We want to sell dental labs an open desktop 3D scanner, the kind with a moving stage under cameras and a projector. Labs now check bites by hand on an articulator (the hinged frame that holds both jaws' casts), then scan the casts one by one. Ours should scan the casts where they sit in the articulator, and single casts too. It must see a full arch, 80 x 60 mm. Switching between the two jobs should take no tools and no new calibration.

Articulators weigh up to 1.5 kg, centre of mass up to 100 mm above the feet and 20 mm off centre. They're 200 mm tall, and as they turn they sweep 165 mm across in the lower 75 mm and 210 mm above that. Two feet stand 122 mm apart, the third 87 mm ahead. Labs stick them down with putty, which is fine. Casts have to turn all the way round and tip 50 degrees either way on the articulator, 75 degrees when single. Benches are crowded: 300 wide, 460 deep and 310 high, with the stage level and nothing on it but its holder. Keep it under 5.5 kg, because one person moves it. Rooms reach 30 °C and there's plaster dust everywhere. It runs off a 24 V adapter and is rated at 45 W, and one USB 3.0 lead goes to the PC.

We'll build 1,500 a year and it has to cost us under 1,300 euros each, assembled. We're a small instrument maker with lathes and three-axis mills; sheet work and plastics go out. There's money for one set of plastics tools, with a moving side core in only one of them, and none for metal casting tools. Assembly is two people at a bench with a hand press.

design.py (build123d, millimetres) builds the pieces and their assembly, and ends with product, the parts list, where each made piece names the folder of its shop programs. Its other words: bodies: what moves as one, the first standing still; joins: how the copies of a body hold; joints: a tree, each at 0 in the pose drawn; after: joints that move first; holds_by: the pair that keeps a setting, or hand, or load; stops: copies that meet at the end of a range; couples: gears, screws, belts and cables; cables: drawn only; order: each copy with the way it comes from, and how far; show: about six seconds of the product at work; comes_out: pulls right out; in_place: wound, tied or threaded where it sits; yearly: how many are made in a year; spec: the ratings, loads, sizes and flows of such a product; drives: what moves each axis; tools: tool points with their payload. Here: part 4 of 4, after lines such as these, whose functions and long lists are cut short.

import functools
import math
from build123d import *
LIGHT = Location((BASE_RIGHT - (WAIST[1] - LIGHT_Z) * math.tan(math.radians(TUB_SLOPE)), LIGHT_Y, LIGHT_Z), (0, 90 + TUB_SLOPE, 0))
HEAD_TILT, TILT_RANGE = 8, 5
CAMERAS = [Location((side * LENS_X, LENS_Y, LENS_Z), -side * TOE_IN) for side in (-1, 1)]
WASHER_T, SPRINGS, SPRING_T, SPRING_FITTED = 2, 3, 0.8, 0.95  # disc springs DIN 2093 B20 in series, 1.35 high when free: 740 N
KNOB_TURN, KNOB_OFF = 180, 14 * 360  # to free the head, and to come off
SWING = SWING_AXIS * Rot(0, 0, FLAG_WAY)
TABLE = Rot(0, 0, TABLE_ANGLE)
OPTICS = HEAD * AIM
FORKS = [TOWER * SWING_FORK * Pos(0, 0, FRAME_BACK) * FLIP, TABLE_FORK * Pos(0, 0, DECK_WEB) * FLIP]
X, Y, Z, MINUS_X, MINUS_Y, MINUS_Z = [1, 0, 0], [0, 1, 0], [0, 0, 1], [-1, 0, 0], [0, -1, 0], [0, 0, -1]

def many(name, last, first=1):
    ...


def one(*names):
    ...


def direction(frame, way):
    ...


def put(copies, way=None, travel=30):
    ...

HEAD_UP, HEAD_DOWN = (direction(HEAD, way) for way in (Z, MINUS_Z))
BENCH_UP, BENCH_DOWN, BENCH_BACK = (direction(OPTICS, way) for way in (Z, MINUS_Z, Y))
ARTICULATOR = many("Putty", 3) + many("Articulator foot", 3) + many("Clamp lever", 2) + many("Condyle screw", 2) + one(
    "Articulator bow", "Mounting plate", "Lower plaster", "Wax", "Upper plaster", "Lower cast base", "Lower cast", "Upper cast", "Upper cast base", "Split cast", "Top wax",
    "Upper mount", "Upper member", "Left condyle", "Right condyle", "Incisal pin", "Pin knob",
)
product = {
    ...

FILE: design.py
    # Ring nut, tilt pin, lever screws, lenses, cap screw, set screws and all screws on arm and turntable except the plate screws are set with medium threadlocker, which is no piece
    "order": [
        put(one("Base plate")),
        {"group": "sockets", "steps": [put(one("Socket panel")), put(one("Power jack", "Power switch"), Y), put(one("Jack nut"), MINUS_Y, 20)]},
        put(["@sockets"], Y),
        put(many("Panel screw", 2), MINUS_Z, 15),
        {"group": "swing housing", "steps": [put(one("Swing housing")), put(one("Swing bearing outer ring", "Swing bearing inner ring"), MINUS_X, 45)]},
        {"group": "swing drive", "steps": [put(one("Swing motor", "Swing motor shaft")), put(one("Swing pinion"), MINUS_X), put(one("Pinion screw"), Y, 15)]},
        {"group": "tower", "steps": [
            put(one("Upright")),
            put(many("Upright dowel", 2), MINUS_Z, 15),
            put(many("Spine dowel", 2), X, 15),
            put(many("Stop pin", 2), MINUS_X, 15),
            put(many("Stop pad", 2), MINUS_X, 10),
            put(one("Spine"), X, 20),
            put(many("Spine screw", 4) + one("Tilt bush", "Tilt stop"), X, 20),
            put(["@swing housing"], X),
            put(many("Swing housing screw", 4), X),
            put(["@swing drive"], X),
            put(many("Swing motor screw", 4), MINUS_X),
            put(["Motor plug-1"], Y, 10),
        ]},
        put(["@tower"], Z),
        put(many("Upright screw", 4), MINUS_Z, 20),
        put(many("Rear leg", 2), Z),
        put(many("Leg screw", 4), MINUS_Z, 20),
        put(many("Board spacer", 8), Z, 10),
        put(one("USB hub"), MINUS_Y, 8),
        put(one("Main board"), Z),
        put(many("Board screw", 8) + many("Pillar", 2), Z),
        {"group": "hub", "steps": [
            put(one("Tilt hub")),
            put(many("Hub dowel", 2), BENCH_DOWN, 15),
            put(many("Lever dowel", 2), MINUS_X, 10),
            put(one("Tilt lever"), MINUS_X, 10),
            put(many("Lever screw", 4), MINUS_X, 10),
        ]},
        put(one("Thrust race", "Thrust cage"), X, 20),
        put(["@hub"], X, 20),
        {"group": "tilt pin", "steps": [
            put(one("Tilt pin")),
            *[put([copy], X, 50) for copy in many("Disc spring", SPRINGS)[::-1] + one("Tilt washer")],
            put(["Thrust race-2", "Thrust cage-2"], X, 50),
        ]},
        put(["@tilt pin"], MINUS_X, 50),
        put(one("Lock bolt"), X),
        put(one("Tower trim"), X, 70),
        {"group": "tower panel", "steps": [put(one("Tower panel")), put(many("Tower insert", 5), MINUS_X, 10)]},
        put(["@tower panel"], X, 50),
        {"group": "table housing", "steps": [put(one("Table housing")), put(one("Table bearing outer ring", "Table bearing inner ring"), MINUS_Z)]},
        # The shaft's rear end stands on an anvil pin while its pinion is pressed on, so the motor's bearings carry none of that force.
        {"group": "table drive", "steps": [put(one("Table motor", "Table motor shaft")), put(one("Table pinion"), MINUS_Z, 15), put(["Motor plug-2"], MINUS_X, 10)]},
        {"group": "table wheel", "steps": [put(one("Table pulley")), put(one("Table pulley screw"), direction(TABLE, X), 15)]},
        {"group": "arm cover", "steps": [put(one("Arm cover")), put(many("Arm insert", 2), MINUS_Z, 25)]},
        # The platter lies on its skirt while its keys are pressed in, so the turntable's bearings carry none of that force.
        {"group": "platter", "steps": [put(one("Platter")), put(many("Platter key", 3), Z, 15), put(many("Platter magnet", 3), Z, 15)]},
        {"group": "arm", "steps": [
            put(one("Arm deck")),
            put(many("Deck dowel", 2), MINUS_X, 15),
            put(["@table housing"], Z),
            put(many("Table housing screw", 4), Z),
            put(one("Spindle"), Z, 40),
            *[put([copy], MINUS_Z) for copy in one("Table inner spacer", "Table outer spacer", "Table wave spring")],
            put(["Table bearing outer ring-2", "Table bearing inner ring-2"], MINUS_Z),  # on compound, which stays wet until the cap screw is tight
            put(["Flag ring-2"], MINUS_Z, 15),
            put(one("Table flag"), MINUS_Z, 15),
            put(["@table wheel"], MINUS_Z, 15),
            put(one("End cap"), MINUS_Z, 10),
            put(one("Cap screw"), MINUS_Z, 15),  # the compound cures now, before the belt pulls
            put(["@table drive"], Z, 20),
            put(many("Table motor screw", 4), MINUS_Z, 20),
            {"put": one("Table belt"), "in_place": "wound"},  # an endless belt, slipped over the pulleys and tensioned by the motor's slots
            put(["Home fork-2"], X, 15),
            put(many("Fork screw", 4, 3), MINUS_Z, 15),
            put(one("Arm plate"), MINUS_X, 15),
            put(many("Deck screw", 2) + one("Lead clamp", "Swing shaft"), MINUS_X, 25),
            put(["Clamp screw-3"], MINUS_X, 15),
            put(many("Arm screw", 4), X, 15),
            put(["@arm cover"], Z, 125),
            put(one("Arm lid"), MINUS_Z, 90),
            put(many("Arm cover screw", 2) + one("Lid screw"), MINUS_Z),
            put(["@platter"], Z, 15),
            put(many("Platter screw", 3), Z, 15),
        ]},
        put(["@arm"], X, 70),
        *[put([copy], MINUS_X, 40) for copy in one("Swing inner spacer", "Swing outer spacer", "Swing wave spring")],
        put(["Swing bearing outer ring-2", "Swing bearing inner ring-2"], MINUS_X),  # on compound, which stays wet until the ring nut is tight
        put(["Flag ring-1"], MINUS_X, 20),
        put(one("Swing flag"), MINUS_X, 20),
        put(one("Swing pulley"), MINUS_X, 20),
        put(one("Ring nut"), MINUS_X, 15),  # the compound cures now, before the belt pulls
        put(one("Swing pulley screw"), direction(SWING, X), 25),
        {"put": ["Home fork-1"], "path": [direction(FORKS[0], (5.5, 0, 0)), [-15, 0, 0]]},

        put(many("Fork screw", 2), MINUS_X, 15),
        {"put": one("Swing belt"), "in_place": "wound"},  # likewise, while the tub is off and the motor's screws are free
        put(many("Guard spacer", 2), MINUS_X, 15),
        {"group": "guard", "steps": [put(one("Cable guard")), put(one("Cable bush"), MINUS_X, 10)]},
        put(["@guard"], MINUS_X, 15),
        put(["Lead clamp-2"], MINUS_X, 10),
        put(many("Guard screw", 2), MINUS_X, 25),
        {"group": "projector", "steps": [put(one("Projector")), put(one("Thermal pad"), BENCH_BACK, 10), put(one("Heat sink"), BENCH_BACK, 10), put(many("Sink screw", 2), BENCH_BACK)]},
        {"group": "head lid", "steps": [put(one("Head lid")), put(many("Head insert", 4), HEAD_DOWN, 10), put(one("Head trim"), HEAD_UP, 10)]},
        *[{"group": f"lens {k + 1}", "steps": [put([f"Lens-{k + 1}"]), put([f"Lens lock ring-{k + 1}"], direction(OPTICS * CAMERAS[k], Y), 10)]} for k in (0, 1)],
        {"group": "optics", "steps": [
            put(one("Optical bench")),
            put(many("Camera", 2) + many("Controller spacer", 4), BENCH_UP, 15),
            put(["@projector"], BENCH_UP, 15),
            put(one("Fan") + many("Optics screw", 8), BENCH_DOWN, 20),
            put(many("Fan screw", 4), BENCH_DOWN, 15),
            put(one("Projector controller"), BENCH_UP, 15),
            put(many("Controller screw", 4), BENCH_UP, 15),
            *[put([f"@lens {k + 1}"], direction(OPTICS * CAMERAS[k], MINUS_Y), 15) for k in (0, 1)],  # focused, then locked
            *[put([f"Camera plug-{k + 1}"], direction(OPTICS * CAMERAS[k], Y), 10) for k in (0, 1)],
        ]},
        put(["@optics"], BENCH_DOWN, 50),
        put(many("Hub screw", 3), BENCH_DOWN, 20),
        {"group": "head shell", "steps": [put(one("Head shell")), put(one("Bezel"), HEAD_UP, 45)]},
        put(["@head shell"], HEAD_DOWN, 50),
        put(many("Bench screw", 4), BENCH_DOWN, 20),
        put(["@head lid"], HEAD_UP, 20),
        put(many("Head screw", 4), HEAD_DOWN, 50),
        # Base and tower are still open: the head's leads are laid through the windows and clamped, and every lead is plugged in.
        put(["Cable clamp-1"], X, 15),
        put(["Clamp screw-1"], X, 15),
        put(["Cable clamp-2"], MINUS_X, 15),
        put(["Clamp screw-2"], MINUS_X, 15),
        put(many("USB plug", 3), MINUS_Y, 12),
        # To reach the boards later: take the tub off, and draw this group out under the arm.
        {"group": "base top", "steps": [put(one("Base cover")), put(many("Base insert", 4), MINUS_Z, 10), put(one("Base band"), MINUS_Z, 25)]},
        put(["@base top"], X, 280),
        {"group": "tub", "steps": [put(one("Base tub")), put(one("Light pipe"), direction(LIGHT, Z), 15)]},
        put(["@tub"], MINUS_Z, 70),
        put(many("Foot", 4), MINUS_Z, 10),
        put(many("Foot screw", 4), MINUS_Z, 15),
        put(many("Leg foot", 2), MINUS_Z, 10),
        put(many("Leg foot screw", 2), MINUS_Z, 15),
        put(many("Base screw", 4), MINUS_Z, 45),
        put(one("Tower shell"), MINUS_X),
        put(many("Tower screw", 5), MINUS_X, 40),
        put(one("Knob washer"), MINUS_X),
        put(one("Tilt knob"), MINUS_X),
        {"group": "articulator plate", "steps": [put(one("Articulator plate")), put(many("Plate magnet", 3), MINUS_Z, 10)]},
        put(["@articulator plate"], Z, 10),
        put(many("Plate screw", 2), Z, 15),
        put(ARTICULATOR, Z, 20),
    ],
    "show": [
        {"move": {"tilt lock": KNOB_TURN}, "seconds": 0.2},
        {"move": {"head tilt": TILT_RANGE}, "seconds": 0.4},
        {"move": {"head tilt": 0}, "seconds": 0.4},
        {"move": {"tilt lock": 0}, "seconds": 0.2},
        {"light": True, "seconds": 0.3},
        {"move": {"turntable": 155}, "seconds": 1.3},
        {"move": {"swing": -35}, "seconds": 0.7},
        {"move": {"turntable": 335}, "seconds": 1.5},
        {"move": {"swing": 55}, "seconds": 1.5},
        {"move": {"swing": 0, "turntable": 360}, "seconds": 1},
    ],
    "spec": {"size": [260, 385, None], "grams": 5250, "volts": 24, "watts": 45},
}
